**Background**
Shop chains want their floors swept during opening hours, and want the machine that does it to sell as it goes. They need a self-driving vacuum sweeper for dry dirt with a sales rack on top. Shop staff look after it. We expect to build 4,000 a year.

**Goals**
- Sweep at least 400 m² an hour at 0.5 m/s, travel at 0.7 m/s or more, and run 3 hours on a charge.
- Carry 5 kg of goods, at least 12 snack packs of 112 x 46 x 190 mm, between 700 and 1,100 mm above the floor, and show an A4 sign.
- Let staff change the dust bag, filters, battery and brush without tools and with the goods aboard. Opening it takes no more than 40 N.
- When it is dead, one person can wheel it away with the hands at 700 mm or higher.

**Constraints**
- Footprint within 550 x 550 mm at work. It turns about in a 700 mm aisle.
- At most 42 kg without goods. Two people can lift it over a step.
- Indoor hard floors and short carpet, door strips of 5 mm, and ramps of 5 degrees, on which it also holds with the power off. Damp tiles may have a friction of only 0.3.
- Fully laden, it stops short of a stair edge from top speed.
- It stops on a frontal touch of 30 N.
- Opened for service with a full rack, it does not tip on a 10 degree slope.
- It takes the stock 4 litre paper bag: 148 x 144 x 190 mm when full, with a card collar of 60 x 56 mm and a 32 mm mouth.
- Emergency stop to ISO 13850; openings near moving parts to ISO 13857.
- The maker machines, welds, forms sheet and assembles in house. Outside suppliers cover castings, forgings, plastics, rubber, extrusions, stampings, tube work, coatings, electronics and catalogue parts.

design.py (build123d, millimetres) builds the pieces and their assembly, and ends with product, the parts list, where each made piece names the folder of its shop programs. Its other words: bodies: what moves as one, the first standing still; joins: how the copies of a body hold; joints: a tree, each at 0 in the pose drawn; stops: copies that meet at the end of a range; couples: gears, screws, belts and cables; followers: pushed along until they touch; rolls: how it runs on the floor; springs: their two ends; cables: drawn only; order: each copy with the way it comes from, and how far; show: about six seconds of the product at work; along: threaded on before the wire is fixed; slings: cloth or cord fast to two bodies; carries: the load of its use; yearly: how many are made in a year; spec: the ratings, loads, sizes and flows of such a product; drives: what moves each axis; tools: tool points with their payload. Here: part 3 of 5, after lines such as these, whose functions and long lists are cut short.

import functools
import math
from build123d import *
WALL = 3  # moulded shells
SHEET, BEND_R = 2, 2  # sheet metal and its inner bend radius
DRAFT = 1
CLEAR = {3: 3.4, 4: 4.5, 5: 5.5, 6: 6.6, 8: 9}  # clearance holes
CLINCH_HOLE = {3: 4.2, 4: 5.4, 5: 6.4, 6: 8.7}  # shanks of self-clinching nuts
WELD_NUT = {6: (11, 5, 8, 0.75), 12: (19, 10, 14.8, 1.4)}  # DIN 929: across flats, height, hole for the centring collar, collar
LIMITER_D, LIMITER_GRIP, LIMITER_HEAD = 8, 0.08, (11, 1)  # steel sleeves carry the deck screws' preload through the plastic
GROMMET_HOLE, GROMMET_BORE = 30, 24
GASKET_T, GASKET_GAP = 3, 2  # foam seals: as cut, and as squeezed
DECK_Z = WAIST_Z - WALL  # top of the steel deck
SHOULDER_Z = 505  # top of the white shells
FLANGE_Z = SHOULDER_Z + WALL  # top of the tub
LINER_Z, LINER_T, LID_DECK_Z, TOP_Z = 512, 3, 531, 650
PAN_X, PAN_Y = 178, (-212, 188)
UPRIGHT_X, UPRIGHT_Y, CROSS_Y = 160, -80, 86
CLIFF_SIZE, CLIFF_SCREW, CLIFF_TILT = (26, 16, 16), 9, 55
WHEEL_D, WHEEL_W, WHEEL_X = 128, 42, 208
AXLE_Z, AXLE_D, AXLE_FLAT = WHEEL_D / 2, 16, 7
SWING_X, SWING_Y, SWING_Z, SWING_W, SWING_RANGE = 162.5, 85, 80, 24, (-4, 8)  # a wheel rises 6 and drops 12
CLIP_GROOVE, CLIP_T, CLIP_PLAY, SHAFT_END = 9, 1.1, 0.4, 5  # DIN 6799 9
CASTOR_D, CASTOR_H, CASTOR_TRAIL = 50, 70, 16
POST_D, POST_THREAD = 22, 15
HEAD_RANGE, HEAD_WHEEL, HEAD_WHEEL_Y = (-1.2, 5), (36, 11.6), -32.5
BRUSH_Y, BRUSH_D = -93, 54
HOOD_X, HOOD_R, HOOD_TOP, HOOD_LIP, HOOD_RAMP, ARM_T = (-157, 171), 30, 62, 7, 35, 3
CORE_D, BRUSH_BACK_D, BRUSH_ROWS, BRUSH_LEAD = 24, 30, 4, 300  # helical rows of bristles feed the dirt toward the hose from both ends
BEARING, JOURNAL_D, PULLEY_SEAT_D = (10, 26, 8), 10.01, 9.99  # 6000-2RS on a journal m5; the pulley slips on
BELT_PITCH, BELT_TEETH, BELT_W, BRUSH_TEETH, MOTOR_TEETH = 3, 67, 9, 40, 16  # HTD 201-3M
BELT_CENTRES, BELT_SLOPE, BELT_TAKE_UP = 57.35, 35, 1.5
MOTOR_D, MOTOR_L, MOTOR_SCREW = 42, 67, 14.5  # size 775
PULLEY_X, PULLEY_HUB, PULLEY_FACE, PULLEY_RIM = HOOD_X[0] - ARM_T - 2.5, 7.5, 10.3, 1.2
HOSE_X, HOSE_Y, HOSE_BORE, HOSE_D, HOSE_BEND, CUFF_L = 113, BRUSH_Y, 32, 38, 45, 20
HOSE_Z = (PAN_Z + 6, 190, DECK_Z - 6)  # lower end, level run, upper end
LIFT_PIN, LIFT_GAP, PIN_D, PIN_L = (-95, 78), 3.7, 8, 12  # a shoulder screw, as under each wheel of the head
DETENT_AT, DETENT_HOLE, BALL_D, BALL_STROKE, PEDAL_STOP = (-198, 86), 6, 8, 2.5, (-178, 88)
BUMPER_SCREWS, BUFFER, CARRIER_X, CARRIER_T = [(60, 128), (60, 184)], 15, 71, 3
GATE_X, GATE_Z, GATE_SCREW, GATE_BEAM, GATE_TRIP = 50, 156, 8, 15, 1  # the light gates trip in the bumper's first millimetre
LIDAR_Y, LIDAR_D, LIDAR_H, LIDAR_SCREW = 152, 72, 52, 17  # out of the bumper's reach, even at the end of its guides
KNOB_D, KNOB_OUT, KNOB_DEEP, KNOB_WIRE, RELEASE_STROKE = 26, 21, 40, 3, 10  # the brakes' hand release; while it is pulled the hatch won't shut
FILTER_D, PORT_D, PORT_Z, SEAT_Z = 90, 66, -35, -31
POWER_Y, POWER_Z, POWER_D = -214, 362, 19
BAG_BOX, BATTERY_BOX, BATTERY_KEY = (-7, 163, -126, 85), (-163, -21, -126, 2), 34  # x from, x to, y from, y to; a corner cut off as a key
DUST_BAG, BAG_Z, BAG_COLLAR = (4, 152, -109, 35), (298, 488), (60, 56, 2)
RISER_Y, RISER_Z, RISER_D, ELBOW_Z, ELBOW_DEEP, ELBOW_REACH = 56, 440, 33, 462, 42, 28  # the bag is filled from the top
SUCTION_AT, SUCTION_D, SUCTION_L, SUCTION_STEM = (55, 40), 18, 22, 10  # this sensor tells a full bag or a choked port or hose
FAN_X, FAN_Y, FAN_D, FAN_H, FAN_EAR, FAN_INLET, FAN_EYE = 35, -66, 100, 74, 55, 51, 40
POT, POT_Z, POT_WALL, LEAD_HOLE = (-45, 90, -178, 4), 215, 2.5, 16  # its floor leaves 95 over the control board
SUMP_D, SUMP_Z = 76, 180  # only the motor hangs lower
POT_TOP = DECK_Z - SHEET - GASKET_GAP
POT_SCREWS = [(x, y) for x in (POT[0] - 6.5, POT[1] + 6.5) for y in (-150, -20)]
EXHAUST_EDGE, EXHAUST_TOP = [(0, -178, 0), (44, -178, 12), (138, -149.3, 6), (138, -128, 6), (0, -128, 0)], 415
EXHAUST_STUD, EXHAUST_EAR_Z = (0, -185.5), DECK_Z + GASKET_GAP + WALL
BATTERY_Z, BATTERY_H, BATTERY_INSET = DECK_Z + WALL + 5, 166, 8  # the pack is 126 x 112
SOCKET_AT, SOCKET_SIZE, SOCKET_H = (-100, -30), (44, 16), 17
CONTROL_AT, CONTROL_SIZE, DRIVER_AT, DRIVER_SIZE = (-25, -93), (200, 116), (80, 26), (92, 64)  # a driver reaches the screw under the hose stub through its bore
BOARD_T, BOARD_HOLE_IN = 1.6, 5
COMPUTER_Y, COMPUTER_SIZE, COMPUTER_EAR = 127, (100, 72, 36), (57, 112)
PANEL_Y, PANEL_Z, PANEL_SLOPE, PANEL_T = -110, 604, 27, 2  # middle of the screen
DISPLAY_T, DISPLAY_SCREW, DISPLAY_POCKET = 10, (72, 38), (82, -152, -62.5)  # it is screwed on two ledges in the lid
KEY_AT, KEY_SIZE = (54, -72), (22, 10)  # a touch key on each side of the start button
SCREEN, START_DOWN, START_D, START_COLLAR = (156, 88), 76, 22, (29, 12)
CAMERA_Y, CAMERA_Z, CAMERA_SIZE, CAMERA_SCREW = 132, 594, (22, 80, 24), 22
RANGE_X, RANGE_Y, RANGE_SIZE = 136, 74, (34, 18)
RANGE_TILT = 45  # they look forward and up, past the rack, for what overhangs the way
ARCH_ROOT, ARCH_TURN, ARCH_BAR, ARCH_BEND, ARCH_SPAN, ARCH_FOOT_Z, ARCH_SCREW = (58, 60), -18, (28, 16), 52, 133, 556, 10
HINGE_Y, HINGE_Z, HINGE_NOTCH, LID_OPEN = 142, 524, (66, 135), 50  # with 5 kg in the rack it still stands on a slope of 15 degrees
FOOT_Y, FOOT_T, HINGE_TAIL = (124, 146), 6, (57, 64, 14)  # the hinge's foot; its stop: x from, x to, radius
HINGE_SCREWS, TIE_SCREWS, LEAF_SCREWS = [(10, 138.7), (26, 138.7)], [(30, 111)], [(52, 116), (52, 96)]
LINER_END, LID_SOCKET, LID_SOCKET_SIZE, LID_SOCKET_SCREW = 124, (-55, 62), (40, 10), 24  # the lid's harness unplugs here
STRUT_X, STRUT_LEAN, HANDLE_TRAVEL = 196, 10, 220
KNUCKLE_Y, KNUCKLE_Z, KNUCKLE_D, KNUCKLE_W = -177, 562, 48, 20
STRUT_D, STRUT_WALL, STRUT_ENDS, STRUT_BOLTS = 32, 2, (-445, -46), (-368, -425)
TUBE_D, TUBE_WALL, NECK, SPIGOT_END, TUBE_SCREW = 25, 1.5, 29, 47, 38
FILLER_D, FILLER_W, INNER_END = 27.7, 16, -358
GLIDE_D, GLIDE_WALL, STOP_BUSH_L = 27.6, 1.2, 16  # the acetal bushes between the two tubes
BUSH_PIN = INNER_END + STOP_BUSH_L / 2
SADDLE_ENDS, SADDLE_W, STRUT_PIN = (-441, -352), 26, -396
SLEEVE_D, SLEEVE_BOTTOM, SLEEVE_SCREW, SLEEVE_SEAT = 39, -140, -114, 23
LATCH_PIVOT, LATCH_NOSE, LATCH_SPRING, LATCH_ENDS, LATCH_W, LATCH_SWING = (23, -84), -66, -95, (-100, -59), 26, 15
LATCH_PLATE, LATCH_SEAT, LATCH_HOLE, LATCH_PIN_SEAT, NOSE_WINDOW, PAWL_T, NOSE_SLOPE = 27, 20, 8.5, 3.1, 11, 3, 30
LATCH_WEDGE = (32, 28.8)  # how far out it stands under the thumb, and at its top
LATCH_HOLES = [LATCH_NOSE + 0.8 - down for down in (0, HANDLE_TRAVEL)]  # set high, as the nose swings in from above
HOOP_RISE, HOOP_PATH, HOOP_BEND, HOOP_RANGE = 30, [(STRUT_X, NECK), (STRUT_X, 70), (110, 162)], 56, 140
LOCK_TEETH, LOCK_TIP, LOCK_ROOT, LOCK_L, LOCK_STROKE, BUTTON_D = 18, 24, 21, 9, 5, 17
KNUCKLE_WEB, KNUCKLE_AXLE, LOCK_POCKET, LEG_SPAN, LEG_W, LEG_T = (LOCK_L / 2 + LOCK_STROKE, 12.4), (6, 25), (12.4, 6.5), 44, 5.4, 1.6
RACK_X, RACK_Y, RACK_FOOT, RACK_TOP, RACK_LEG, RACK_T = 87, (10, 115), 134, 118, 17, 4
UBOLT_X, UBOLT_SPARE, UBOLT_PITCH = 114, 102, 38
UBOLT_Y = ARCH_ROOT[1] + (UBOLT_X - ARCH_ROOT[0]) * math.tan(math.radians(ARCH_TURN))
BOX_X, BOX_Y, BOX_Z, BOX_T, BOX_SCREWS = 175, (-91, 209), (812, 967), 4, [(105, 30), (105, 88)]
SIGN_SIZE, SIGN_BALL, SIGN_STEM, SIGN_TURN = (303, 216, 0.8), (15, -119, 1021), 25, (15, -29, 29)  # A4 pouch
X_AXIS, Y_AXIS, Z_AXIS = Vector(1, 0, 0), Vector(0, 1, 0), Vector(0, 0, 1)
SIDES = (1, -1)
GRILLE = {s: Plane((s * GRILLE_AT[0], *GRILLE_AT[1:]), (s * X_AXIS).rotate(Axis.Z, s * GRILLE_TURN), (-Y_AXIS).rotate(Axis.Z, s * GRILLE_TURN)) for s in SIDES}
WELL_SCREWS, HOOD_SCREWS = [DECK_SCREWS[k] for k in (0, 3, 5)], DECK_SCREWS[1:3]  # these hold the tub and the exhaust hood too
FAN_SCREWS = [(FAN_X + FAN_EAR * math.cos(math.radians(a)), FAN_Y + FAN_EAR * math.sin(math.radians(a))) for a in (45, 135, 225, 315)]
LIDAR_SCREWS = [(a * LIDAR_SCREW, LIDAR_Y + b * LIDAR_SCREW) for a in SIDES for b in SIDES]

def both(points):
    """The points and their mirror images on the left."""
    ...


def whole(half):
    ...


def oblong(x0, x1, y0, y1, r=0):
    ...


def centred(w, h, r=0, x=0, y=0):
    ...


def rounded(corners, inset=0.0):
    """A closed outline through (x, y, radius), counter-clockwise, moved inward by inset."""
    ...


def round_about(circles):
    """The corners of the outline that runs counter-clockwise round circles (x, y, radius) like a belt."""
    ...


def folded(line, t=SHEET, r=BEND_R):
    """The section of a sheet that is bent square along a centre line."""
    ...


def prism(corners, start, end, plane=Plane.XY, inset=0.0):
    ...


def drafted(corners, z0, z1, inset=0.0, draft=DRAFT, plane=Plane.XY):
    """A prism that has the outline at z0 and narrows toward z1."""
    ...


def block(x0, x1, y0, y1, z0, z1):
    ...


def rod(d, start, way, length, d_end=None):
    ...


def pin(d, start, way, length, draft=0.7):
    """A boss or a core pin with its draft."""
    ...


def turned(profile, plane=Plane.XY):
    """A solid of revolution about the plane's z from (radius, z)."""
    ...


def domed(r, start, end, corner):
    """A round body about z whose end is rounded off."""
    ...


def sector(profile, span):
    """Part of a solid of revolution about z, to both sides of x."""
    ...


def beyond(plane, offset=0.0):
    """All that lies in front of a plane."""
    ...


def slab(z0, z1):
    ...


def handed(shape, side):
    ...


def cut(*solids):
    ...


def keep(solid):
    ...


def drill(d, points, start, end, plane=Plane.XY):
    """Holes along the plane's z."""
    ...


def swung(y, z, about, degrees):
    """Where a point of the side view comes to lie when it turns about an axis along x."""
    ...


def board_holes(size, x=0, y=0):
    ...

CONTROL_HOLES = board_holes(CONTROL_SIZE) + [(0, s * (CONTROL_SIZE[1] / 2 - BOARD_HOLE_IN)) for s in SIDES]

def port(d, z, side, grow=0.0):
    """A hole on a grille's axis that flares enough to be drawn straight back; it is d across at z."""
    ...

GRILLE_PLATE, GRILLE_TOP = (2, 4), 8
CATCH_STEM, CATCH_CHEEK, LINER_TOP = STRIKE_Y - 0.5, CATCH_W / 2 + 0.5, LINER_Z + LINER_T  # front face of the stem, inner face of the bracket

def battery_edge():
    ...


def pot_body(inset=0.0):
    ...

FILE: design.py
def make_fan_housing():
    with BuildPart() as pot:
        add([pot_body(), drafted(oblong(*POT, 24), POT_TOP, POT_TOP - WALL, -12, 2)])
        cut(pot_body(POT_WALL))
        drill(CLEAR[4], POT_SCREWS, POT_TOP - WALL, POT_TOP)
        drill(LEAD_HOLE, [(FAN_X, FAN_Y)], SUMP_Z, SUMP_Z + POT_WALL)  # the fan's plug passes, then its grommet goes in
        drill(LEAD_HOLE + 7, [(FAN_X, FAN_Y)], SUMP_Z + 1.5, SUMP_Z + POT_WALL)
    return pot.part


def exhaust_body(inset=0.0):
    foot = Plane.XY.offset(DECK_Z - inset) * Face(rounded(whole(EXHAUST_EDGE), inset))
    return Solid.extrude_taper(foot, (0, 0, EXHAUST_TOP - DECK_Z), DRAFT)


def make_exhaust_hood():
    rim = DECK_Z + GASKET_GAP
    ears = [(*p, LIMITER_D, centred(22, 16, 3, p[0] - math.copysign(3, p[0]), p[1])) for p in HOOD_SCREWS] + [(*EXHAUST_STUD, CLEAR[4], centred(16, 14, 3, 0, EXHAUST_STUD[1] + 2.3))]
    with BuildPart() as hood:
        add([exhaust_body() & slab(rim, EXHAUST_TOP), drafted(whole(EXHAUST_EDGE), rim, EXHAUST_EAR_Z, -POT_WALL, 2)])
        add(pin(9, (*EXHAUST_STUD, rim), -Z_AXIS, GASKET_GAP, 2))  # this foot and the two limiters set the squeeze of the gasket
        for x, y, hole, edge in ears:
            add(drafted(edge, rim, EXHAUST_EAR_Z, draft=2))
            drill(hole, [(x, y)], DECK_Z, EXHAUST_EAR_Z)
        add([turned([(0, SEAT_Z - 2.3), (42.4, SEAT_Z - 2.3), (41.5, SEAT_Z), (0, SEAT_Z)], GRILLE[s]) for s in SIDES])  # flat seats for the filters' seals
        cut(exhaust_body(POT_WALL), *(port(PORT_D, PORT_Z, s) for s in SIDES))
    return hood.part


def circuit_board(size, holes):
    with BuildPart() as board:
        with BuildSketch():
            Rectangle(*size)
            with Locations(*holes):
                Circle(1.6, mode=Mode.SUBTRACT)
        extrude(amount=BOARD_T)
    return board.part


def make_control_board():
    return circuit_board(CONTROL_SIZE, CONTROL_HOLES)


def make_wheel_driver():
    return circuit_board(DRIVER_SIZE, board_holes(DRIVER_SIZE))


# ---------------------------------------------------------------- handle (a strut's pieces: z up the strut, x outward)
def tube(d, wall, start, end):
    return rod(d, (0, 0, start), Z_AXIS, end - start) - rod(d - 2 * wall, (0, 0, start), Z_AXIS, end - start)


def across(d, places, start, end):
    drill(d, [(0, z) for z in places], start, end, Plane.YZ)


def make_strut_tube():
    with BuildPart() as strut:
        add(tube(STRUT_D, STRUT_WALL, *STRUT_ENDS))
        across(CLEAR[6], STRUT_BOLTS, -20, 20)
        across(4, [STRUT_PIN], -20, 20)
        across(NOSE_WINDOW, [LATCH_NOSE], 0, 20)
        across(4.1, [SLEEVE_SCREW], 0, 20)
    return strut.part


def filler_section():
    with BuildSketch() as section:
        Circle(FILLER_D / 2)
        Rectangle(FILLER_D, FILLER_W, mode=Mode.INTERSECT)
    return section.sketch


def make_strut_filler():
    """Keeps the bolts from crushing the tube; the slide tube stands on it."""
    with BuildPart() as filler:
        extrude(Plane.XY.offset(STRUT_ENDS[0]) * filler_section(), INNER_END - STRUT_ENDS[0])
        across(CLEAR[6], STRUT_BOLTS, -20, 20)
        across(4, [STRUT_PIN], -20, 20)
    return filler.part


def saddle_section():
    with BuildSketch() as section:
        with Locations((UPRIGHT_X - STRUT_X, 0)):
            Rectangle(STRUT_X - UPRIGHT_X - 11, SADDLE_W, align=(Align.MIN, Align.CENTER))
        Circle(STRUT_D / 2, mode=Mode.SUBTRACT)
    return section.sketch


def make_strut_saddle():
    with BuildPart() as saddle:
        extrude(Plane.XY.offset(SADDLE_ENDS[0]) * saddle_section(), SADDLE_ENDS[1] - SADDLE_ENDS[0])
        across(CLEAR[6], STRUT_BOLTS, -40, 0)
        across(4, [STRUT_PIN], -40, 0)
    return saddle.part


def make_slide_tube():
    with BuildPart() as slide:
        add(tube(TUBE_D, TUBE_WALL, INNER_END, -NECK))
        across(LATCH_HOLE, LATCH_HOLES, 0, 20)
        across(CLEAR[4], [-TUBE_SCREW], -20, 0)
        across(4, [BUSH_PIN], -20, 20)
    return slide.part


GUIDE_BUSH_END = INNER_END + STOP_BUSH_L + HANDLE_TRAVEL


def make_stop_bush():
    with BuildPart() as bush:
        add(tube(GLIDE_D, GLIDE_WALL, INNER_END, INNER_END + STOP_BUSH_L))
        across(4, [BUSH_PIN], -20, 20)
    return bush.part


def make_guide_bush():
    with BuildPart() as bush:
        add(tube(GLIDE_D, GLIDE_WALL, GUIDE_BUSH_END, STRUT_ENDS[1]))
        across(NOSE_WINDOW, [LATCH_NOSE], 0, 20)
        across(4.1, [SLEEVE_SCREW], 0, 20)
    return bush.part


def sleeve_bore():
    top = STRUT_ENDS[1]
    return turned([(0, SLEEVE_BOTTOM), (STRUT_D / 2 + 0.95, SLEEVE_BOTTOM), (STRUT_D / 2 + 0.1, top), (TUBE_D / 2 + 0.2, top), (TUBE_D / 2 + 0.15, top + WALL), (0, top + WALL)])


def sleeve_moulding():
    top, (out, pivot) = STRUT_ENDS[1] + WALL, LATCH_PIVOT
    with BuildPart() as sleeve:
        add(turned([(0, SLEEVE_BOTTOM), (SLEEVE_D / 2 - 0.5, SLEEVE_BOTTOM), (SLEEVE_D / 2, SLEEVE_BOTTOM + 4), (SLEEVE_D / 2, top - 1), (SLEEVE_D / 2 - 1, top), (0, top)]))
        for side in SIDES:  # lugs of the latch
            add(drafted(centred(3.2, 7.4, 0, side * (PAWL_T / 2 + 1.8), pivot), 14, out + 3, plane=Plane.YZ))
        add([rod(9, (17, 0, LATCH_SPRING), X_AXIS, LATCH_SEAT - 17), pin(3.8, (LATCH_SEAT, 0, LATCH_SPRING), X_AXIS, 2)])
        add(pin(10, (14, 0, SLEEVE_SCREW), X_AXIS, SLEEVE_SEAT - 14))  # for the insert of the screw that pins it to the strut
        cut(sleeve_bore())
        across(NOSE_WINDOW, [LATCH_NOSE], 0, 30)
        across(5, [SLEEVE_SCREW], 0, 30)
    return sleeve.part


def make_sleeve():
    with BuildPart() as sleeve:
        add(sleeve_moulding())
        drill(LATCH_PIN_SEAT, [LATCH_PIVOT], -20, 20, Plane.XZ)
    return sleeve.part


def latch_channel():
    return drafted(oblong(2.3 - LATCH_W / 2, LATCH_W / 2 - 2.3, LATCH_ENDS[0] - 5, LATCH_ENDS[1] + 5), LATCH_PIVOT[0] - 3, LATCH_PLATE, plane=Plane.YZ)


def latch_moulding():
    (low, high), (out, pivot), (thumb, thin) = LATCH_ENDS, LATCH_PIVOT, LATCH_WEDGE
    # The peg inside the spring stops the latch when the pawl is clear of the slide tube.
    peg = out + ((LATCH_SEAT + 2 - out) + (pivot - LATCH_SPRING + 1.8) * math.sin(math.radians(LATCH_SWING))) / math.cos(math.radians(LATCH_SWING))
    wedge = [(0, low - 1, 0), (thin - 2, low - 1, 0), (thumb + 0.7, low + 4, 5), (thin, high - 3, 4), (thin - 2.5, high + 1, 0), (0, high + 1, 0)]
    with BuildPart() as latch:
        add(drafted(oblong(-LATCH_W / 2, LATCH_W / 2, low, high, 4), out - 3, thumb + 1, draft=1.5, plane=Plane.YZ))
        keep(prism(wedge, -20, 20, Plane.XZ))
        cut(latch_channel())
        for side in SIDES:  # the pawl is bonded between two ribs
            add(drafted(centred(1.4, 13, 0, side * (PAWL_T / 2 + 0.75), LATCH_NOSE - 4.5), LATCH_PLATE, LATCH_PLATE - 2.5, plane=Plane.YZ))
        add(pin(3.8, (LATCH_PLATE, 0, LATCH_SPRING), -X_AXIS, LATCH_PLATE - peg))
        add(drafted(oblong(-6, 6, high - 2.2, high - 0.4), LATCH_PLATE, SLEEVE_D / 2, plane=Plane.YZ))  # rests on the sleeve
    return latch.part

def make_latch():
    with BuildPart() as latch:
        add(latch_moulding())
        drill(LATCH_PIN_SEAT, [LATCH_PIVOT], -20, 20, Plane.XZ)
    return latch.part


def make_latch_pawl():
    """The flanks of its nose lie square to the line from the pivot, so that neither a push nor a pull lifts it out."""
    (out, pivot), half = LATCH_PIVOT, 2.1

    def flank(along, up):
        return tuple(Vector((TUBE_D - TUBE_WALL) / 2, LATCH_NOSE) + Vector(along, up).rotate(Axis.Z, NOSE_SLOPE))[:2]

    top = flank(3.7, half)
    edge = [(LATCH_PLATE, pivot - 7.5, 1), (LATCH_PLATE, top[1], 1), (*top, 2), (*flank(-2, half), 0.5), (*flank(-4.2, -half), 0.5), (*flank(3, -half), 2),
            (out - 3, LATCH_NOSE - 2.5, 2), (out - 3, pivot - 1, 3), (out, pivot - 7.5, 1)]
    with BuildPart() as pawl:
        add(prism(edge, -PAWL_T / 2, PAWL_T / 2, Plane.XZ))
        drill(3, [LATCH_PIVOT], -PAWL_T, PAWL_T, Plane.XZ)
    return pawl.part


def lock_teeth():
    """Set a quarter of a pitch off the spigot, so that two like knuckles line up face to face."""
    step = 360 / LOCK_TEETH
    corners = [(LOCK_ROOT, -0.36), (LOCK_TIP, -0.17), (LOCK_TIP, 0.17), (LOCK_ROOT, 0.36)]
    return [(*tuple(Vector(d / 2, 0).rotate(Axis.Z, (k + 0.25 + f) * step))[:2], 0) for k in range(LOCK_TEETH) for d, f in corners]


def knuckle_recess():
    """Room for the button, and three windows in the web for its legs."""
    (low, high), r = KNUCKLE_WEB, BUTTON_D / 2 + 0.15
    windows = [Rot(0, 0, 120 * k) * sector([(r - LEG_T - 0.9, low), (r, low), (r, high), (r - LEG_T - 0.9, high)], LEG_SPAN + 6) for k in range(3)]
    return rod(2 * r, (0, 0, high), Z_AXIS, KNUCKLE_W - high, 2 * r + 0.2) + windows


def knuckle_casting():
    """z is the hinge's axis, the barrel lies above z = 0 and the spigot points along x."""
    r, floor, gap, bore = KNUCKLE_D / 2, KNUCKLE_W - 2.5, 0.1, TUBE_D - 2 * TUBE_WALL - 0.3
    folded_angle = 90 + HOOP_RISE - STRUT_LEAN  # between the two spigots
    hollow = drafted(centred(bore - 6, 10, 4.8), SPIGOT_END, r + 2.2, draft=1.2, plane=Plane.YZ)  # its flats leave a thick wall for the thread
    with BuildPart() as spigot:
        add([rod(TUBE_D, (r - 6, 0, 0), X_AXIS, NECK - r + 6), pin(bore, (NECK, 0, 0), X_AXIS, SPIGOT_END - NECK, 0.5)])
        cut(rod(KNUCKLE_D + 0.8, (0, 0, gap), -Z_AXIS, 14, KNUCKLE_D + 1.4), hollow)
    with BuildPart() as knuckle:
        add([turned([(0, gap), (r, gap), (r, 3), (r - 0.35, KNUCKLE_W - 2), (r - 2.3, KNUCKLE_W), (0, KNUCKLE_W)]), spigot.part])
        cut(turned([(14.7, gap), (r - 2.3, gap), (r - 2.7, floor), (15.1, floor)]))
        rib = oblong(14, r - 2, -1.5, 1.5)
        add([drafted(rib, gap, floor, draft=-0.6), drafted(oblong(15.4, r - 3, -1.5, 1.5), gap, -3)])  # the peg runs between the other knuckle's two stop ribs
        for angle, shift in ((folded_angle, -3), (folded_angle + HOOP_RANGE, 3)):
            add(Rot(0, 0, angle) * Pos(0, shift) * drafted(rib, gap, floor, draft=-0.6))
        cut(drafted(lock_teeth(), KNUCKLE_WEB[0], 0, -0.08, -0.6), knuckle_recess())
    return knuckle.part


def make_knuckle():
    with BuildPart() as knuckle:
        add(knuckle_casting())
        drill(4, [(TUBE_SCREW, 0)], -15, 15)
        drill(KNUCKLE_AXLE[0] + 0.1, [(0, 0)], *KNUCKLE_WEB)
    return knuckle.part


GATE_FLAT = LOCK_TIP / 2 - 0.8


def make_lock_gear():
    """It lies half in each knuckle until the button pushes it into the inner one."""
    half, (pocket, deep) = LOCK_L / 2, LOCK_POCKET
    with BuildPart() as gear:
        add([drafted(lock_teeth(), half, -half, 0.05, 0.6), pin(11, (0, 0, half), Z_AXIS, LOCK_STROKE)])
        cut(drafted(oblong(GATE_FLAT, 14, -5, 5), half, -half, draft=-0.6))  # a flat sinks the gate's vestige below the teeth
        cut(pin(pocket, (0, 0, -half), Z_AXIS, deep), pin(KNUCKLE_AXLE[0] + 0.4, (0, 0, deep - half), Z_AXIS, LOCK_STROKE + LOCK_L - deep, 0.5))
    return gear.part


def button_hollow():
    return pin(BUTTON_D - 2 * LEG_T, (0, 0, 0), Z_AXIS, KNUCKLE_W + LOCK_STROKE, 0.5)


def leg_width():
    """A leg narrows toward its barb."""
    return drafted(oblong(0, 2 * BUTTON_D, -LEG_W / 2, LEG_W / 2), KNUCKLE_WEB[1] + LOCK_STROKE, LOCK_L / 2 - 1)


def make_lock_button():
    """Its three legs reach through the web to the gear, and their barbs keep it in."""
    r, (catch, web), top = BUTTON_D / 2, KNUCKLE_WEB, KNUCKLE_W + LOCK_STROKE + 2
    leg = [(0, LOCK_L / 2), (r - 0.2, LOCK_L / 2), (r + 0.6, catch - 1), (r + 0.6, catch), (r, catch), (r - 0.08, web + LOCK_STROKE), (0, web + LOCK_STROKE)]
    with BuildPart() as button:
        add(domed((r - 0.08, r - 0.2), web + LOCK_STROKE, top, 1.5))
        add([Rot(0, 0, 120 * k) * (sector([(max(a, 5), z) for a, z in leg], 2 * LEG_SPAN) & leg_width()) for k in range(3)])
        cut(button_hollow())
    return button.part


def make_hoop():
    path = HOOP_PATH + [(-x, y) for x, y in HOOP_PATH[::-1]]
    with BuildPart() as hoop:
        with BuildLine():
            FilletPolyline(*path, radius=HOOP_BEND)
        with BuildSketch(Plane(path[0], z_dir=Y_AXIS)):
            Circle(TUBE_D / 2)
            Circle(TUBE_D / 2 - TUBE_WALL, mode=Mode.SUBTRACT)
        sweep()
        drill(CLEAR[4], [(TUBE_SCREW, 0)], -STRUT_X, STRUT_X, Plane.YZ)
    return hoop.part


# ---------------------------------------------------------------- sales rack
def rack_bracket(side):
    x, t, (y0, y1) = RACK_X + RACK_T / 2, RACK_T / 2, RACK_Y
    with BuildPart() as bracket:
        add(handed(prism(folded([(RACK_FOOT, TOP_Z + t), (x, TOP_Z + t), (x, BOX_Z[0] - t), (RACK_TOP, BOX_Z[0] - t)], RACK_T, RACK_T), -y1, -y0, Plane.XZ), side))
        cut(prism(oblong(y0 + RACK_LEG, y1 - RACK_LEG, TOP_Z + 26, BOX_Z[0] - 18, 9), -200, 200, Plane.YZ))
        drill(CLEAR[6], [(side * x, UBOLT_Y + s * UBOLT_PITCH / 2) for s in SIDES for x in (UBOLT_X, UBOLT_SPARE)], TOP_Z, TOP_Z + RACK_T)
        drill(CLINCH_HOLE[4], [(side * x, y) for x, y in BOX_SCREWS], BOX_Z[0] - RACK_T, BOX_Z[0])
    return bracket.part


def make_right_rack_bracket():
    return rack_bracket(1)


def make_left_rack_bracket():
    return rack_bracket(-1)


BOX_H = BOX_Z[1] - BOX_Z[0] - BOX_T


def make_box_floor():
    with BuildPart() as floor:
        add(prism(oblong(-BOX_X, BOX_X, *BOX_Y), -BOX_T, 0))
        drill(CLEAR[4], both(BOX_SCREWS), -BOX_T, 0)
    return floor.part


def box_wall(length):
    with BuildPart() as wall:
        Box(length, BOX_H, BOX_T, align=(Align.CENTER, Align.MIN, Align.MIN))
    return wall.part


def make_box_long_wall():
    return box_wall(2 * BOX_X)


def make_box_short_wall():
    return box_wall(BOX_Y[1] - BOX_Y[0] - 2 * BOX_T)


def make_sign():
    w, h, t = SIGN_SIZE
    with BuildPart() as sign:
        with BuildSketch():
            RectangleRounded(w, h, 4, align=(Align.CENTER, Align.MIN))
        extrude(amount=t / 2, both=True)
    return sign.part


# ---------------------------------------------------------------- standard parts
WASHER_T = 0.8
BUTTON_HEAD = {3: (5.7, 1.65, 2), 4: (7.6, 2.2, 2.5), 5: (9.5, 2.75, 3), 6: (10.5, 3.3, 4), 8: (14, 4.4, 5)}  # ISO 7380: head, height, key


def hex_socket(across_flats, top, deep):
    with BuildSketch(Plane.XY.offset(top)) as socket:
        RegularPolygon(across_flats / 2, 6, major_radius=False)
    return Solid.extrude(socket.sketch.face(), (0, 0, -deep))


def ring(outer, bore, start, end):
    return tube(outer, (outer - bore) / 2, start, end)


@functools.cache
def make_button_screw(d, length):
    head, k, key = BUTTON_HEAD[d]
    with BuildPart() as screw:
        add(turned([(0, -length), (0.39 * d, -length), (d / 2, 0.11 * d - length), (d / 2, 0), (head / 2, 0), (head / 2, 0.15 * k), (0.45 * head, 0.42 * k), (0.34 * head, 0.76 * k), (0.62 * key, k), (0, k)]))
        cut(hex_socket(key, k, 0.6 * k))
    return screw.part


@functools.cache
def make_tapping_screw(d=3.9, length=13):
    r = d / 2
    with BuildPart() as screw:
        add(turned([(0, -length), (0.2 * r, -length), (r, 0.8 * d - length), (r, 0), (1.9 * r, 0), (1.9 * r, 0.48 * d), (1.25 * r, 0.83 * d), (0, 0.83 * d)]))
        cut(block(-r, r, -0.2 * r, 0.2 * r, 0.36 * d, d), block(-0.2 * r, 0.2 * r, -r, r, 0.36 * d, d))
    return screw.part


@functools.cache
def make_set_screw(d, length):
    with BuildPart() as screw:
        add(turned([(0, -length), (0.38 * d, -length), (d / 2, 0.12 * d - length), (d / 2, 0), (0, 0)]))
        cut(hex_socket(d / 2, 0, 0.4 * length))
    return screw.part


def make_clinch_stud():
    with BuildPart() as stud:
        add(turned([(0, 0), (2, 0), (2, 14.5), (1.55, 15), (0, 15)]))
    return stud.part


@functools.cache
def make_lock_nut(d=4):
    flats, body, height = {4: (7, 3.2, 5), 6: (10, 5.2, 7)}[d]
    with BuildPart() as nut:
        add([hex_socket(flats, body, body), rod(0.94 * flats, (0, 0, body), Z_AXIS, height - body, 0.8 * flats)])
        drill(d, [(0, 0)], 0, height)
    return nut.part


def make_cap_screw():
    with BuildPart() as screw:
        add(turned([(0, -10), (2.4, -10), (3, -9.4), (3, 0), (5, 0), (5, 5.4), (4.5, 6), (0, 6)]))
        cut(hex_socket(5, 6, 3.3))
    return screw.part


def make_thumb_screw():
    with BuildPart() as screw:
        add(turned([(0, -8), (1.6, -8), (2, -7.6), (2, 0), (4, 0), (4, 6), (8, 6), (8, 9.5), (0, 9.5)]))
    return screw.part


PLUNGER_L = 22


def make_plunger_body():
    r, lip = BALL_D / 2, 0.48
    with BuildPart() as body:
        add(turned([(0, -PLUNGER_L), (5.04, -PLUNGER_L), (6, 0.96 - PLUNGER_L), (6, -0.96), (5.04, 0), (r - 0.11, 0), (r - 0.11, -lip), (r + 0.05, -lip), (r + 0.05, -13.7), (0, -13.7)]))
        cut(block(-6, 6, -1, 1, -PLUNGER_L, 2.5 - PLUNGER_L))
    return body.part


def make_plunger_ball():
    with BuildPart() as ball:
        with Locations((0, 0, BALL_STROKE - BALL_D / 2)):
            Sphere(BALL_D / 2)
    return ball.part


@functools.cache
def make_shoulder_screw(length):
    with BuildPart() as screw:
        add(turned([(0, -11), (2.4, -11), (3, -10.4), (3, -2.6), (2.3, -2.6), (2.3, 0), (PIN_D / 2, 0), (PIN_D / 2, length), (6.5, length), (6.5, length + 5.5), (0, length + 5.5)]))
        cut(hex_socket(4, length + 5.5, 3.3))
    return screw.part


def make_wing_nut():
    with BuildPart() as nut:
        add(rod(12, (0, 0, 0), Z_AXIS, 7.8, 9.6))
        for side in SIDES:
            add(handed(prism([(3.5, 2.8, 0), (5.5, 2.8, 0), (15, 11, 2), (15, 15.6, 2), (8, 15.6, 2), (3.5, 7.8, 0)], -1.2, 1.2, Plane.XZ), side))
        drill(6, [(0, 0)], 0, 8)
    return nut.part


@functools.cache
def make_clinch_nut(d):
    body, height = {3: (6.3, 1.5), 4: (7.9, 2), 5: (8.7, 2), 6: (11, 4)}[d]
    with BuildPart() as nut:
        add([ring(body, d, 0, height), ring(CLINCH_HOLE[d], d, -0.9, 0)])
    return nut.part


def make_sleeve_part(outer, bore, start, end):
    """Standoffs, inserts, bearing rings and washers."""
    with BuildPart() as part:
        add(ring(outer, bore, start, end))
    return part.part


def make_dowel(d, length):
    with BuildPart() as dowel:
        Cylinder(d / 2, length, align=(Align.CENTER, Align.CENTER, Align.MIN))
        chamfer(dowel.edges().filter_by(GeomType.CIRCLE), min(0.1 * d, 0.1 * length))
    return dowel.part


def make_e_clip():
    with BuildPart() as clip:
        with BuildSketch():
            Circle(18.5 / 2)
            Circle(CLIP_GROOVE / 2, mode=Mode.SUBTRACT)
            Rectangle(10, 7.6, align=(Align.MIN, Align.CENTER), mode=Mode.SUBTRACT)
        extrude(amount=CLIP_T)
    return clip.part


def make_flanged_bush(bore, length, flange, play=0.06):
    with BuildPart() as bush:
        add([ring(bore + 2, bore + play, 1 - length, 0), ring(flange, bore + play, 0, 1)])  # the bore as it is once pressed in
        chamfer(bush.edges().group_by(Axis.Z)[0].sort_by(SortBy.RADIUS)[-1], 0.4)
    return bush.part


def make_rubber_foot():
    with BuildPart() as foot:
        add(rod(10, (0, 0, 0), -Z_AXIS, LINER_Z - FLANGE_Z, 8.4))
    return foot.part


def make_rubber_buffer():
    with BuildPart() as buffer:
        add([rod(BUFFER, (0, 0, 0), -Z_AXIS, BUFFER), rod(4, (0, 0, 0), Z_AXIS, 10)])
    return buffer.part


def make_grommet():
    with BuildPart() as grommet:
        add([ring(37, GROMMET_BORE, 0, 2.2), ring(GROMMET_HOLE, GROMMET_BORE, -SHEET, 0), turned([(GROMMET_BORE / 2, -SHEET), (16.5, -SHEET), (14.5, -SHEET - 3), (GROMMET_BORE / 2, -SHEET - 3)])])
    return grommet.part


def make_lead_grommet():
    with BuildPart() as grommet:
        add([ring(LEAD_HOLE + 5, 5, 0, 1.8), ring(LEAD_HOLE, 5, -1.5, 0), ring(LEAD_HOLE + 5, 5, -3.3, -1.5)])  # its skin is pierced for the lead
    return grommet.part


def make_panel_nut(d, across_flats, height):
    with BuildPart() as nut:
        add(hex_socket(across_flats, 0, height))
        drill(d, [(0, 0)], -height, 0)
    return nut.part


def make_weld_nut(d):
    across_flats, height, hole, collar = WELD_NUT[d]
    with BuildPart() as nut:
        add([hex_socket(across_flats, 0, height), rod(hole - 0.1, (0, 0, 0), Z_AXIS, collar)])
        drill(d, [(0, 0)], -height, collar)
    return nut.part


def make_limiter(length):
    head, thick = LIMITER_HEAD
    with BuildPart() as limiter:
        add([ring(LIMITER_D + LIMITER_GRIP, CLEAR[5], 0, length), ring(head, CLEAR[5], length, length + thick)])
        chamfer(limiter.edges().group_by(Axis.Z)[0].sort_by(SortBy.RADIUS)[-1], 0.3)
    return limiter.part


UBOLT_UP = 40


def make_u_bolt():
    half, low = UBOLT_PITCH / 2, -ARCH_BAR[1] - 3
    with BuildPart() as bolt:
        with BuildLine(Plane.YZ):
            FilletPolyline((-half, UBOLT_UP), (-half, low), (half, low), (half, UBOLT_UP), radius=5)
        with BuildSketch(Plane.XY.offset(UBOLT_UP)):
            with Locations((0, -half)):
                Circle(3)
        sweep()
    return bolt.part


# ---------------------------------------------------------------- bought units: running gear
AXLE_END, RIM_D = SWING_X - SWING_W / 2 - WHEEL_X, 104  # a hub motor's z points outward from the middle of its tyre
BRAKE_D, BRAKE_Z, AXLE_SOCKET, AXLE_PLUG = 72, (-23, -6.2), (9, 6), (13, 22)
BRAKE_LEVER_Z, BRAKE_ARM, BRAKE_YOKE = (-27.6, -23.1), 22, (24, 32)  # the release lever, and the yoke that stops its cable's sheath
RELEASE_RATIO, WIRE_Z = 2.7, -25.6  # degrees a mm; where the cable runs


def make_hub_stator():
    half, r, shoulder = WHEEL_W / 2, AXLE_D / 2 - 0.02, PAN_X + 1 - WHEEL_X  # the axle is h8, with a lead-in
    with BuildPart() as stator:
        add(turned([(0, AXLE_END), (r - 1, AXLE_END), (r, AXLE_END + 1), (r, shoulder), (10, shoulder), (10, -4), (RIM_D / 2 - 8, -4), (RIM_D / 2 - 8, 12), (r, 12), (r, half - 6), (0, half - 6)]))
        cut(block(AXLE_FLAT, 10, -10, 10, AXLE_END, AXLE_END + SWING_W - 2))
        drill(AXLE_SOCKET[0], [(0, 0)], AXLE_END, AXLE_END + AXLE_SOCKET[1])  # its lead ends in a socket here, so the axle goes in bare
    return stator.part


def make_hub_brake():
    """Springs clamp its disc unless its coil has current or its lever is lifted; the inside is not drawn"""
    with BuildPart() as brake:
        add([ring(BRAKE_D, 20, *BRAKE_Z), block(-BRAKE_YOKE[1], -BRAKE_YOKE[0], -BRAKE_ARM - 4, BRAKE_ARM + 4, WIRE_Z - 2.9, BRAKE_Z[0])])
        drill(2, [(s * BRAKE_ARM, WIRE_Z) for s in SIDES], -BRAKE_YOKE[1], -BRAKE_YOKE[0], Plane.YZ)
    return brake.part


def make_brake_lever():
    """A cam ring on the axle. Turned, it pushes the brake's armature off the disc."""
    with BuildPart() as lever:
        add(prism(round_about([(0, 0, 15), (0, -BRAKE_ARM, 4)]), *BRAKE_LEVER_Z))
        drill(20.1, [(0, 0)], *BRAKE_LEVER_Z)
    return lever.part


def make_hub_rotor():
    r, half, well = RIM_D / 2, WHEEL_W / 2, BRAKE_D / 2 + 0.5
    with BuildPart() as rotor:
        add(turned([(10.05, -6), (well, -6), (well, 1 - half), (r, 1 - half), (r, half - 1), (r - 2, half), (0, half), (0, half - 5.8), (AXLE_D / 2 + 0.05, half - 5.8), (AXLE_D / 2 + 0.05, 12.2), (r - 7.5, 12.2), (r - 7.5, -4.2), (10.05, -4.2)]))
        cut(ring(RIM_D - 20, RIM_D - 23, half - 1, half))  # the seam of its cover
    return rotor.part


def make_axle_plug():
    (nose, deep), (d, length) = AXLE_SOCKET, AXLE_PLUG
    with BuildPart() as plug:
        add(turned([(0, AXLE_END - length), (4, AXLE_END - length), (d / 2, AXLE_END - length + 8), (d / 2, AXLE_END), (nose / 2, AXLE_END), (nose / 2, AXLE_END + deep), (0, AXLE_END + deep)]))
    return plug.part


def make_head_wheel():
    d, w = HEAD_WHEEL
    with BuildPart() as wheel:
        add(ring(d, PIN_D + 0.2, -w / 2, w / 2))
        fillet(wheel.edges().filter_by(GeomType.CIRCLE).sort_by(SortBy.RADIUS)[-2:], 3)
    return wheel.part


def make_tyre():
    with BuildPart() as tyre:
        add(ring(WHEEL_D, RIM_D, -WHEEL_W / 2, WHEEL_W / 2))
        fillet(tyre.edges().filter_by(GeomType.CIRCLE).sort_by(SortBy.RADIUS)[-2:], 7)
    return tyre.part


CASTOR_AXLE = Plane((CASTOR_TRAIL, 0, CASTOR_D / 2 - CASTOR_H), z_dir=Y_AXIS)  # the wheel trails toward x


def make_castor_head():
    with BuildPart() as head:
        add(turned([(0, -8.4), (8.5, -8.4), (8.5, -6.4), (6, -6.4), (6, -4), (18, -4), (18, -2), (16, 0), (4, 0), (4, POST_THREAD - 1), (3, POST_THREAD), (0, POST_THREAD)]))
    return head.part


def make_castor_fork():
    leg = round_about([(-11.5, -5.2, 1), (CASTOR_TRAIL, CASTOR_AXLE.origin.Z, 7.8), (11.5, -5.2, 1)])
    with BuildPart() as fork:
        add(ring(36, 12.2, -6.2, -4.2))
        add([prism(leg, 11, 13, Plane.XZ), prism(leg, -13, -11, Plane.XZ)])
        add(turned([(0, -15.4), (5, -15.4), (5, -13), (3, -13), (3, 13), (5, 13), (5, 15.4), (0, 15.4)], CASTOR_AXLE))
    return fork.part


def make_castor_wheel():
    r = CASTOR_D / 2
    half = [(3.1, 10.8), (7, 10.8), (7, 4.5), (18.5, 4.5), (18.5, 9), (r - 3, 9), (r, 6)]
    with BuildPart() as wheel:
        add(turned(half + [(a, -z) for a, z in half[::-1]], CASTOR_AXLE))
    return wheel.part


# ---------------------------------------------------------------- bought units: brush drive and air path
PULLEY_L = PULLEY_HUB + PULLEY_FACE + 2 * PULLEY_RIM
BELT_RADII = [n * BELT_PITCH / math.tau for n in (BRUSH_TEETH, MOTOR_TEETH)]
BELT_ANGLE = math.asin((BELT_RADII[0] - BELT_RADII[1]) / BELT_CENTRES)
BELT_RUN, BELT_LAND, BELT_BACK = BELT_CENTRES * math.cos(BELT_ANGLE), 0.38, 0.8
BRUSH_PULLEY, MOTOR_PULLEY = (BRUSH_TEETH, BEARING[0], 28, 42, 5, 8), (MOTOR_TEETH, 5, 13, 18, 3, 4)  # teeth, bore, hub, flange, set screw and its length


def make_pulley(teeth, bore, hub, flange, screw, screw_l):
    r, low = teeth * BELT_PITCH / math.tau - BELT_LAND, PULLEY_HUB + PULLEY_RIM
    with BuildPart() as pulley:
        with BuildSketch(Plane.XY.offset(low)):
            Circle(r)
            with PolarLocations(r + 0.2, teeth):
                SlotOverall(3, 2, mode=Mode.SUBTRACT)
        extrude(amount=PULLEY_FACE)
        add([rod(hub, (0, 0, 0), Z_AXIS, PULLEY_HUB), rod(flange, (0, 0, PULLEY_HUB), Z_AXIS, PULLEY_RIM), rod(flange, (0, 0, PULLEY_L), -Z_AXIS, PULLEY_RIM)])
        drill(bore, [(0, 0)], 0, PULLEY_L)
        drill(screw, [(0, PULLEY_HUB / 2)], 0, hub, Plane.YZ)
    return pulley.part


def on_belt(along, out):
    """A point so far along the pitch line, clockwise from the top of the brush's pulley, and so far outside it."""
    (r1, r2), a = BELT_RADII, BELT_ANGLE
    wrap = r2 * (math.pi - 2 * a)
    if along < BELT_RUN:
        return (r1 + out) * math.sin(a) + along * math.cos(a), (r1 + out) * math.cos(a) - along * math.sin(a)
    if along < BELT_RUN + wrap:
        turn = math.pi / 2 - a - (along - BELT_RUN) / r2
        return BELT_CENTRES + (r2 + out) * math.cos(turn), (r2 + out) * math.sin(turn)
    along -= BELT_RUN + wrap
    if along < BELT_RUN:
        return BELT_CENTRES + (r2 + out) * math.sin(a) - along * math.cos(a), -(r2 + out) * math.cos(a) - along * math.sin(a)
    turn = a - math.pi / 2 - (along - BELT_RUN) / r1
    return (r1 + out) * math.cos(turn), (r1 + out) * math.sin(turn)


def make_belt():
    tooth = [(-1, 0), (-0.75, 0.65), (-0.35, 1.1), (0.35, 1.1), (0.75, 0.65), (1, 0)]
    inside = [on_belt((k + 0.5) * BELT_PITCH + u, -BELT_LAND - deep) for k in range(BELT_TEETH) for u, deep in tooth]
    with BuildPart() as belt:
        add(prism(round_about([(0, 0, BELT_RADII[0] + BELT_BACK), (BELT_CENTRES, 0, BELT_RADII[1] + BELT_BACK)]), -BELT_W / 2, BELT_W / 2))
        cut(prism([(*p, 0) for p in inside[::-1]], -BELT_W, BELT_W))
    return belt.part


def make_motor_case():
    with BuildPart() as case:
        add(turned([(0, -MOTOR_L - 4), (8, -MOTOR_L - 4), (8, -MOTOR_L), (MOTOR_D / 2, -MOTOR_L), (MOTOR_D / 2, 0), (8.75, 0), (8.75, 4.5), (2.55, 4.5), (2.55, -4.8), (15.2, -4.8), (15.2, -55.2), (0, -55.2)]))
        drill(4, both([(MOTOR_SCREW, 0)]), -4.8, 0)
        add([block(s * 15 - 0.4, s * 15 + 0.4, -2.4, 2.4, -MOTOR_L - 7, -MOTOR_L) for s in SIDES])  # terminals
    return case.part


def make_motor_rotor():
    with BuildPart() as rotor:
        add([rod(5, (0, 0, -5), Z_AXIS, 5 + HOOD_X[0] - PULLEY_X + PULLEY_L), rod(30, (0, 0, -55), Z_AXIS, 50)])
    return rotor.part


def make_brush_sleeve(length):
    """It runs from z = 0, left-handed below and right-handed above. Its tufts are drawn as rows, bent by the floor 2.5 shorter than they are"""
    root, tip = BRUSH_BACK_D / 2 - 1, BRUSH_D / 2 - 0.15
    tufts = Face(Wire.make_polygon([(root, -1.5), (tip, -2.5), (tip, 2.5), (root, 1.5)]))
    row = Solid.extrude_linear_with_rotation(tufts, (0, 0, 0), (0, 0, length), 360 * length / BRUSH_LEAD)
    with BuildPart() as sleeve:
        add(ring(BRUSH_BACK_D, CORE_D + 0.1, *sorted((0, length))))
        with PolarLocations(0, BRUSH_ROWS):
            add(row)
    return sleeve.part


def make_hose():
    """It runs forward under the deck to the stub at the foot of the riser. Its folds are not drawn"""
    low, level, top = HOSE_Z
    with BuildPart() as hose:
        with BuildLine(Plane.YZ):
            FilletPolyline((HOSE_Y, low), (HOSE_Y, level), (RISER_Y, level), (RISER_Y, top), radius=HOSE_BEND)
        with BuildSketch(Plane((0, HOSE_Y, low))):
            Circle(HOSE_D / 2)
            Circle(HOSE_BORE / 2 - 0.8, mode=Mode.SUBTRACT)
        sweep()
    return hose.part


def make_hose_clip():
    r = HOSE_D / 2
    with BuildPart() as clip:
        add([ring(HOSE_D + 1.4, HOSE_D, -4.5, 4.5), block(-7, 7, -r - 9, -r + 1, -5.5, 5.5), rod(7.5, (-7, -r - 5, 0), -X_AXIS, 8)])
        drill(HOSE_D, [(0, 0)], -6, 6)
    return clip.part


FAN_FLANGE = 4


def make_fan_case():
    r = FAN_D / 2
    with BuildPart() as case:
        add(turned([(FAN_EYE / 2, 0), (FAN_EAR + 6, 0), (FAN_EAR + 6, -FAN_FLANGE), (r, -FAN_FLANGE), (r, -42), (30, -46), (30, -FAN_H), (0, -FAN_H), (0, -60.2), (4.05, -60.2), (4.05, -22.2), (r - 2, -22.2), (r - 2, -FAN_FLANGE), (FAN_EYE / 2, -2)]))
        keep(prism(centred(FAN_D + 1, FAN_D + 1), -FAN_H, 0))  # a square flange
        cut(*(Rot(0, 0, 45 * k + 22.5) * block(r - 9, r + 1, -9, 9, -38, -16) for k in range(8)))  # outlets
        drill(CLEAR[4], [(x - FAN_X, y - FAN_Y) for x, y in FAN_SCREWS], -FAN_FLANGE, 0)
    return case.part


def make_impeller():
    with BuildPart() as impeller:
        add([rod(8, (0, 0, -60), Z_AXIS, 48), rod(FAN_D - 12, (0, 0, -22), Z_AXIS, 1.5)])
        add([Rot(0, 0, 40 * k) * Pos(18, 0) * Rot(0, 0, 45) * block(0, 28, -0.4, 0.4, -21, -7) for k in range(9)])
    return impeller.part


def make_dust_bag():
    edge, (low, top), (w, h, card) = oblong(*DUST_BAG, 8), BAG_Z, BAG_COLLAR
    with BuildPart() as bag:
        add(prism(edge, low, top))
        add(prism(centred(w, h, 4, HOSE_X, ELBOW_Z + 3), -DUST_BAG[3] - card, -DUST_BAG[3], Plane.XZ))  # card collar with a rubber lip, in reach under the cover
        cut(prism(edge, low + 0.6, top - 0.6, inset=0.6))
        drill(HOSE_BORE - 0.06, [(HOSE_X, ELBOW_Z)], -DUST_BAG[3] - card, 1 - DUST_BAG[3], Plane.XZ)
    return bag.part


FILTER_BACK, SEAL_T = SEAT_Z + 4, 6  # the foam is squeezed by a third


def make_filter():
    pleats = [(r, -3 - 19 * (k % 2)) for k, r in enumerate(range(0, 43, 3))]
    with BuildPart() as hepa:
        add([ring(FILTER_D, FILTER_D - 8, FILTER_BACK, GRILLE_PLATE[0]), ring(FILTER_D, PORT_D - 6, FILTER_BACK, FILTER_BACK + 2)])
        add(turned([(r, z - 2) for r, z in pleats] + [(r, z + 2) for r, z in pleats[::-1]]))
        add(port(PORT_D, PORT_Z, 0, -0.1) & ring(FILTER_D, PORT_D - 6, PORT_Z - 2, FILTER_BACK))  # its collar centres it in the hood
    return hepa.part


# ---------------------------------------------------------------- bought units: supply, sensors and controls
def make_battery():
    x, y, top = sum(BATTERY_BOX[:2]) / 2, sum(BATTERY_BOX[2:]) / 2, BATTERY_Z + BATTERY_H
    with BuildPart() as battery:
        add(prism(battery_edge(), BATTERY_Z, top, inset=BATTERY_INSET))
        add(prism(folded([(x - 48, top), (x - 48, top + 28), (x + 48, top + 28), (x + 48, top)], 5, 5), -y - 9, -y + 9, Plane.XZ))  # grip
        cut(prism(centred(*SOCKET_SIZE, 3, *SOCKET_AT), BATTERY_Z, DECK_Z + SOCKET_H, inset=-0.2))
    return battery.part


def make_lid_socket():
    """z = 0 lies under the tub's flange."""
    w, d = LID_SOCKET_SIZE
    with BuildPart() as socket:
        add([prism(centred(w, d, 1), -14, WALL), prism(centred(2 * LID_SOCKET_SCREW + 8, d, 3), -6, 0)])
        cut(prism(centred(w - 4, d - 3), -6, WALL))
        drill(3, both([(LID_SOCKET_SCREW, 0)]), -6, 0)
    return socket.part


def make_lid_plug():
    w, d = LID_SOCKET_SIZE
    with BuildPart() as plug:
        add([prism(centred(w - 4, d - 3), -6, WALL, inset=-0.02), prism(centred(w - 2, d - 1, 1), WALL, WALL + 8)])
    return plug.part


def make_battery_socket():
    w, d = SOCKET_SIZE
    with BuildPart() as socket:
        add(prism(centred(w, d, 3), 0, SOCKET_H))
        chamfer(socket.edges().group_by(Axis.Z)[-1], 1.5)
        drill(3, both([(w / 2 - 5, 0)]), 0, 7)
    return socket.part


def make_computer():
    (w, d, h), (x, y) = COMPUTER_SIZE, COMPUTER_EAR
    with BuildPart() as computer:
        add([prism(centred(w, d, 3), 0, h), prism(centred(2 * x + 12, 24, 3, 0, y - COMPUTER_Y), 0, SHEET)])
        cut(*(block(k * 8 - 2.5, k * 8 + 2.5, -d, d, h - 10, h) for k in range(-5, 6)))  # cooling fins
        drill(CLEAR[4], both([(x, y - COMPUTER_Y)]), 0, SHEET)
    return computer.part


def make_lidar():
    r = LIDAR_D / 2
    with BuildPart() as lidar:
        add(turned([(0, 0), (r, 0), (r, 20), (r - 3, 21), (r - 7, LIDAR_H - 6), (r - 6, LIDAR_H - 6), (r - 7, LIDAR_H), (0, LIDAR_H)]))
        drill(3, [(x, y - LIDAR_Y) for x, y in LIDAR_SCREWS], 0, 7)
    return lidar.part


def cliff_face():
    """The face with the lenses, which look down and toward y."""
    return Plane((0, 2, 4.2 - CLIFF_SIZE[2]), X_AXIS, (-Z_AXIS).rotate(Axis.X, CLIFF_TILT))


def make_cliff_sensor():
    w, d, h = CLIFF_SIZE
    with BuildPart() as sensor:
        add(prism(centred(w, d, 2), -h, 0))
        cut(beyond(cliff_face()))
        drill(3, both([(CLIFF_SCREW, 0)]), -6, 0)
        drill(6, both([(5, 0)]), -1, 0, cliff_face())
    return sensor.part


def make_light_gate():
    with BuildPart() as gate:
        add([prism(centred(2 * GATE_SCREW + 7, 8, 3), 0, 3), block(-5, 5, -3, 3, 3, GATE_BEAM + 2)])
        cut(block(-2.5, 2.5, -4, 4, 4, GATE_BEAM + 2), block(-3, 3, -1, 1, GATE_BEAM - 0.25, GATE_BEAM + 0.25))  # the slot, and the slits of the beam
        drill(CLEAR[3], both([(GATE_SCREW, 0)]), 0, 3)
    return gate.part


def make_suction_sensor():
    """z = 0 lies under the tub's floor. Its stem is open to the room round the bag, its body to the air outside."""
    with BuildPart() as sensor:
        add([rod(SUCTION_D, (0, 0, 0), -Z_AXIS, SUCTION_L), rod(SUCTION_STEM, (0, 0, 0), Z_AXIS, 9)])
        drill(3, [(0, 0)], 0, 9)
    return sensor.part


def make_depth_camera():
    w, h, d = CAMERA_SIZE
    with BuildPart() as camera:
        add(prism(centred(w, h, w / 2), 0, d))
        drill(3, [(0, s * CAMERA_SCREW) for s in SIDES], 0, 6)
        cut(prism(centred(w, h, w / 2), d - 1, d, inset=2))  # the glass lies inside a rim
        drill(9, [(0, y) for y in (-26, 0, 26)], d - 1.8, d)  # lenses and projector
    return camera.part


def make_range_sensor():
    """It stands on the liner, and its flange lies under the lid. Its lenses are in the rear flank of a notch."""
    (w, d), tilt = RANGE_SIZE, math.radians(RANGE_TILT)
    face = Plane((0, 1 - d / 2, 0), X_AXIS, Z_AXIS.rotate(Axis.X, -RANGE_TILT))
    with BuildPart() as sensor:
        add([prism(centred(w, d, 2), LINER_TOP - LID_DECK_Z, 0), prism(centred(w + 6, d + 6, 2), -WALL - 1.5, -WALL)])
        cut(prism(oblong(2 - w / 2, w / 2 - 2, 0, (d - 2) * math.cos(tilt)), 0, d, face))
        drill(6, both([(6, 4.5)]), -0.8, 0, face)
    return sensor.part


def make_display():
    (w, h), rim = SCREEN, -PANEL_T - 0.3  # the panel lies over its rim, and carries none of it
    with BuildPart() as display:
        add([prism(centred(w, h), rim, 0), prism(centred(w + 6, h + 6, 2), -DISPLAY_T, rim)])
        drill(3, both([DISPLAY_SCREW, (DISPLAY_SCREW[0], -DISPLAY_SCREW[1])]), -DISPLAY_T, 6 - DISPLAY_T)
    return display.part


def make_touch_key():
    with BuildPart() as key:
        with BuildSketch():
            SlotOverall(*KEY_SIZE)
        extrude(amount=PANEL_T + 0.4)
        chamfer(key.edges().group_by(Axis.Z)[-1], 0.3)
    return key.part


BUTTON_DEEP, BUTTON_TRAVEL = 24, 2.5


def make_button_body(d, bezel=None, rise=0):
    r, out = d / 2, (bezel or d + 3) / 2
    with BuildPart() as body:
        add(turned([(0, -BUTTON_DEEP), (r - 1, -BUTTON_DEEP), (r - 1, -14), (r, -14), (r, 0), (out, 0), (out, rise + 1.4), (out - 0.8, rise + 2.2), (r - 1.5, rise + 2.2), (r - 1.5, rise - BUTTON_TRAVEL), (0, rise - BUTTON_TRAVEL)]))
    return body.part


def make_button_cap(d):
    with BuildPart() as cap:
        add(turned([(0, 0), (d / 2 - 1.6, 0), (d / 2 - 1.6, 2.3), (d / 2 - 2, 2.7), (0, 2.7)]))
    return cap.part

def make_release_body():
    """Its spring, its twist lock and its switch are not drawn"""
    r = POWER_D / 2
    with BuildPart() as body:
        add(turned([(0, -KNOB_DEEP), (r - 1, -KNOB_DEEP), (r - 1, -14), (r, -14), (r, 0), (r + 2.5, 0), (r + 2.5, 3), (4.05, 3), (4.05, -4), (6.05, -4), (6.05, 2 - KNOB_DEEP), (0, 2 - KNOB_DEEP)]))
        drill(2, both([(KNOB_WIRE, 0)]), -KNOB_DEEP, 2 - KNOB_DEEP)
    return body.part


def make_release_knob():
    r, low = KNOB_D / 2, -7 - RELEASE_STROKE
    with BuildPart() as knob:
        add(turned([(0, low), (6, low), (6, low + 3), (4, low + 3), (4, 3), (6, 3), (6, KNOB_OUT - 9), (r, KNOB_OUT - 6), (r, KNOB_OUT - 1.5), (r - 1.5, KNOB_OUT), (0, KNOB_OUT)]))
    return knob.part


STOP_RISE, STOP_TRAVEL, STOP_DEEP, LEGEND_T = 39, 5, 47, 0.5


def make_stop_body():
    with BuildPart() as body:
        add(turned([(0, -18), (8.3, -18), (9, -16.4), (9, -16), (8.55, -16), (8.55, -13), (11, -13), (11, 0), (14.75, 0), (14.75, 10), (13.75, 11), (9.15, 11), (9.15, 10.2 - STOP_TRAVEL), (0, 10.2 - STOP_TRAVEL)]))
    return body.part


def make_stop_head():
    with BuildPart() as head:
        add(rod(40, (0, 0, STOP_RISE), -Z_AXIS, 19))
        fillet(head.edges().group_by(Axis.Z)[-1], 7)
        add(rod(18, (0, 0, 10.2), Z_AXIS, 12))
    return head.part


def make_stop_contacts():
    with BuildPart() as contacts:
        add([prism(centred(29.5, 29.5, 2), -19, -13), block(-10, 10, -19, 19, -STOP_DEEP, -19)])
        cut(turned([(0, -18.1), (9.05, -18.1), (9.05, -16), (8.6, -16), (8.6, -13), (0, -13)]), block(-0.6, 0.6, -15, 15, -18.1, -13))  # the slit collar snaps on the body's neck
    return contacts.part


def make_charge_socket():
    with BuildPart() as socket:
        add(turned([(0, -7.5), (8, -7.5), (8, -2.5), (9.5, -2.5), (9.5, 0), (8, 0), (8, 11.5), (6.6, 11.5), (6.6, 1), (0, 1)]))
        with PolarLocations(3.8, 3, 30):
            Cylinder(1, 19)
    return socket.part


LED_SIZE = (90, 8, 3)


def make_led_module():
    with BuildPart() as module:
        Box(*LED_SIZE, align=(Align.CENTER, Align.CENTER, Align.MIN))
    return module.part


# ---------------------------------------------------------------- bought units: hinge, sign clip, goods
BARREL_X, BARREL_D, STOP_FACE_Y = (36, 44, 64), 11, HINGE_Y - 9


def barrel(side, start, end, d=BARREL_D):
    return rod(d, (side * start, HINGE_Y, HINGE_Z), side * X_AXIS, end - start)


def make_hinge_foot():
    (inner, middle, outer), (back, front), top, wing = BARREL_X, FOOT_Y, SHOULDER_Z + FOOT_T, HINGE_TAIL[0] - 1
    stop = [(back, SHOULDER_Z, 0), (STOP_FACE_Y, SHOULDER_Z, 0), (STOP_FACE_Y, top + 3.5, 0), (STOP_FACE_Y - 4, top + 3.5, 0), (STOP_FACE_Y - 7, top, 0), (back, top, 0)]
    with BuildPart() as foot:
        add(prism(whole([(0, back, 0), (wing, back, 0), (wing, front - 4, 0), (middle, front - 2, 0), (0, front - 2, 0)]), SHOULDER_Z, top))
        for side in SIDES:
            add(handed(prism(stop, wing, outer, Plane.YZ), side))
            add([block(side * inner, side * middle, HINGE_Y - 7, HINGE_Y + 2, top, HINGE_Z), barrel(side, inner, middle), barrel(side, inner, outer, 6)])
        drill(CLEAR[4], both(HINGE_SCREWS), SHOULDER_Z, top)
    return foot.part


def make_hinge_leaf():
    (_, middle, outer), low, ((_, y), (_, rear)) = BARREL_X, LINER_Z + LINER_T, LEAF_SCREWS
    opened = [(STOP_FACE_Y, HINGE_Z - HINGE_TAIL[2] + 2), (STOP_FACE_Y + 4, HINGE_Z - HINGE_TAIL[2] + 1), (HINGE_Y + 3, HINGE_Z - 3), (HINGE_Y - 4, HINGE_Z), (STOP_FACE_Y, HINGE_Z - 8)]
    tail = [(*swung(*p, (HINGE_Y, HINGE_Z), LID_OPEN), 0) for p in opened]
    with BuildPart() as leaf:
        add(block(-outer, outer, y - 6, y + 6, low, low + 5))
        for side in SIDES:
            arm = prism([(y, low, 0), (y + 10, low, 0), (HINGE_Y, HINGE_Z - 4, 0), (HINGE_Y, HINGE_Z + 1, 0), (y, low + 5, 0)], middle + 0.1, outer, Plane.YZ)
            add([handed(arm, side), handed(prism(tail, *HINGE_TAIL[:2], Plane.YZ), side), barrel(side, middle + 0.1, outer), block(side * 40, side * outer, rear - 6, y, low, low + 5)])
            cut(barrel(side, 0, outer, 6.06))
        drill(4, both(LEAF_SCREWS), low, low + 8)
    return leaf.part


SIGN_POSE = Pos(SIGN_BALL) * Rot(0, 0, SIGN_TURN[0]) * Rot(SIGN_TURN[1], 0, 0) * Rot(0, SIGN_TURN[2], 0)
CLIP_ROOT = Vector(SIGN_BALL[0], BOX_Y[0] + BOX_T / 2, BOX_Z[1] + 3)
CLIP_STEM = (Vector(SIGN_BALL) - CLIP_ROOT).normalized()
SIGN_AXIS, SIGN_SWING = (SIGN_POSE.x_axis.direction - X_AXIS).cross(SIGN_POSE.z_axis.direction - Z_AXIS).normalized(), 45  # 41 degrees about it set the sign upright


def make_clip_clamp():
    x, y, z = CLIP_ROOT
    with BuildPart() as clamp:
        add(prism(centred(BOX_T + 6, 34, 2, y, z - 13), x - 11, x + 11, Plane.YZ))
        add([rod(4, CLIP_ROOT, CLIP_STEM, (Vector(SIGN_BALL) - CLIP_ROOT).length), Pos(SIGN_BALL) * Solid.make_sphere(5)])
        cut(block(x - 12, x + 12, BOX_Y[0], BOX_Y[0] + BOX_T, z - 40, BOX_Z[1]))
    return clamp.part
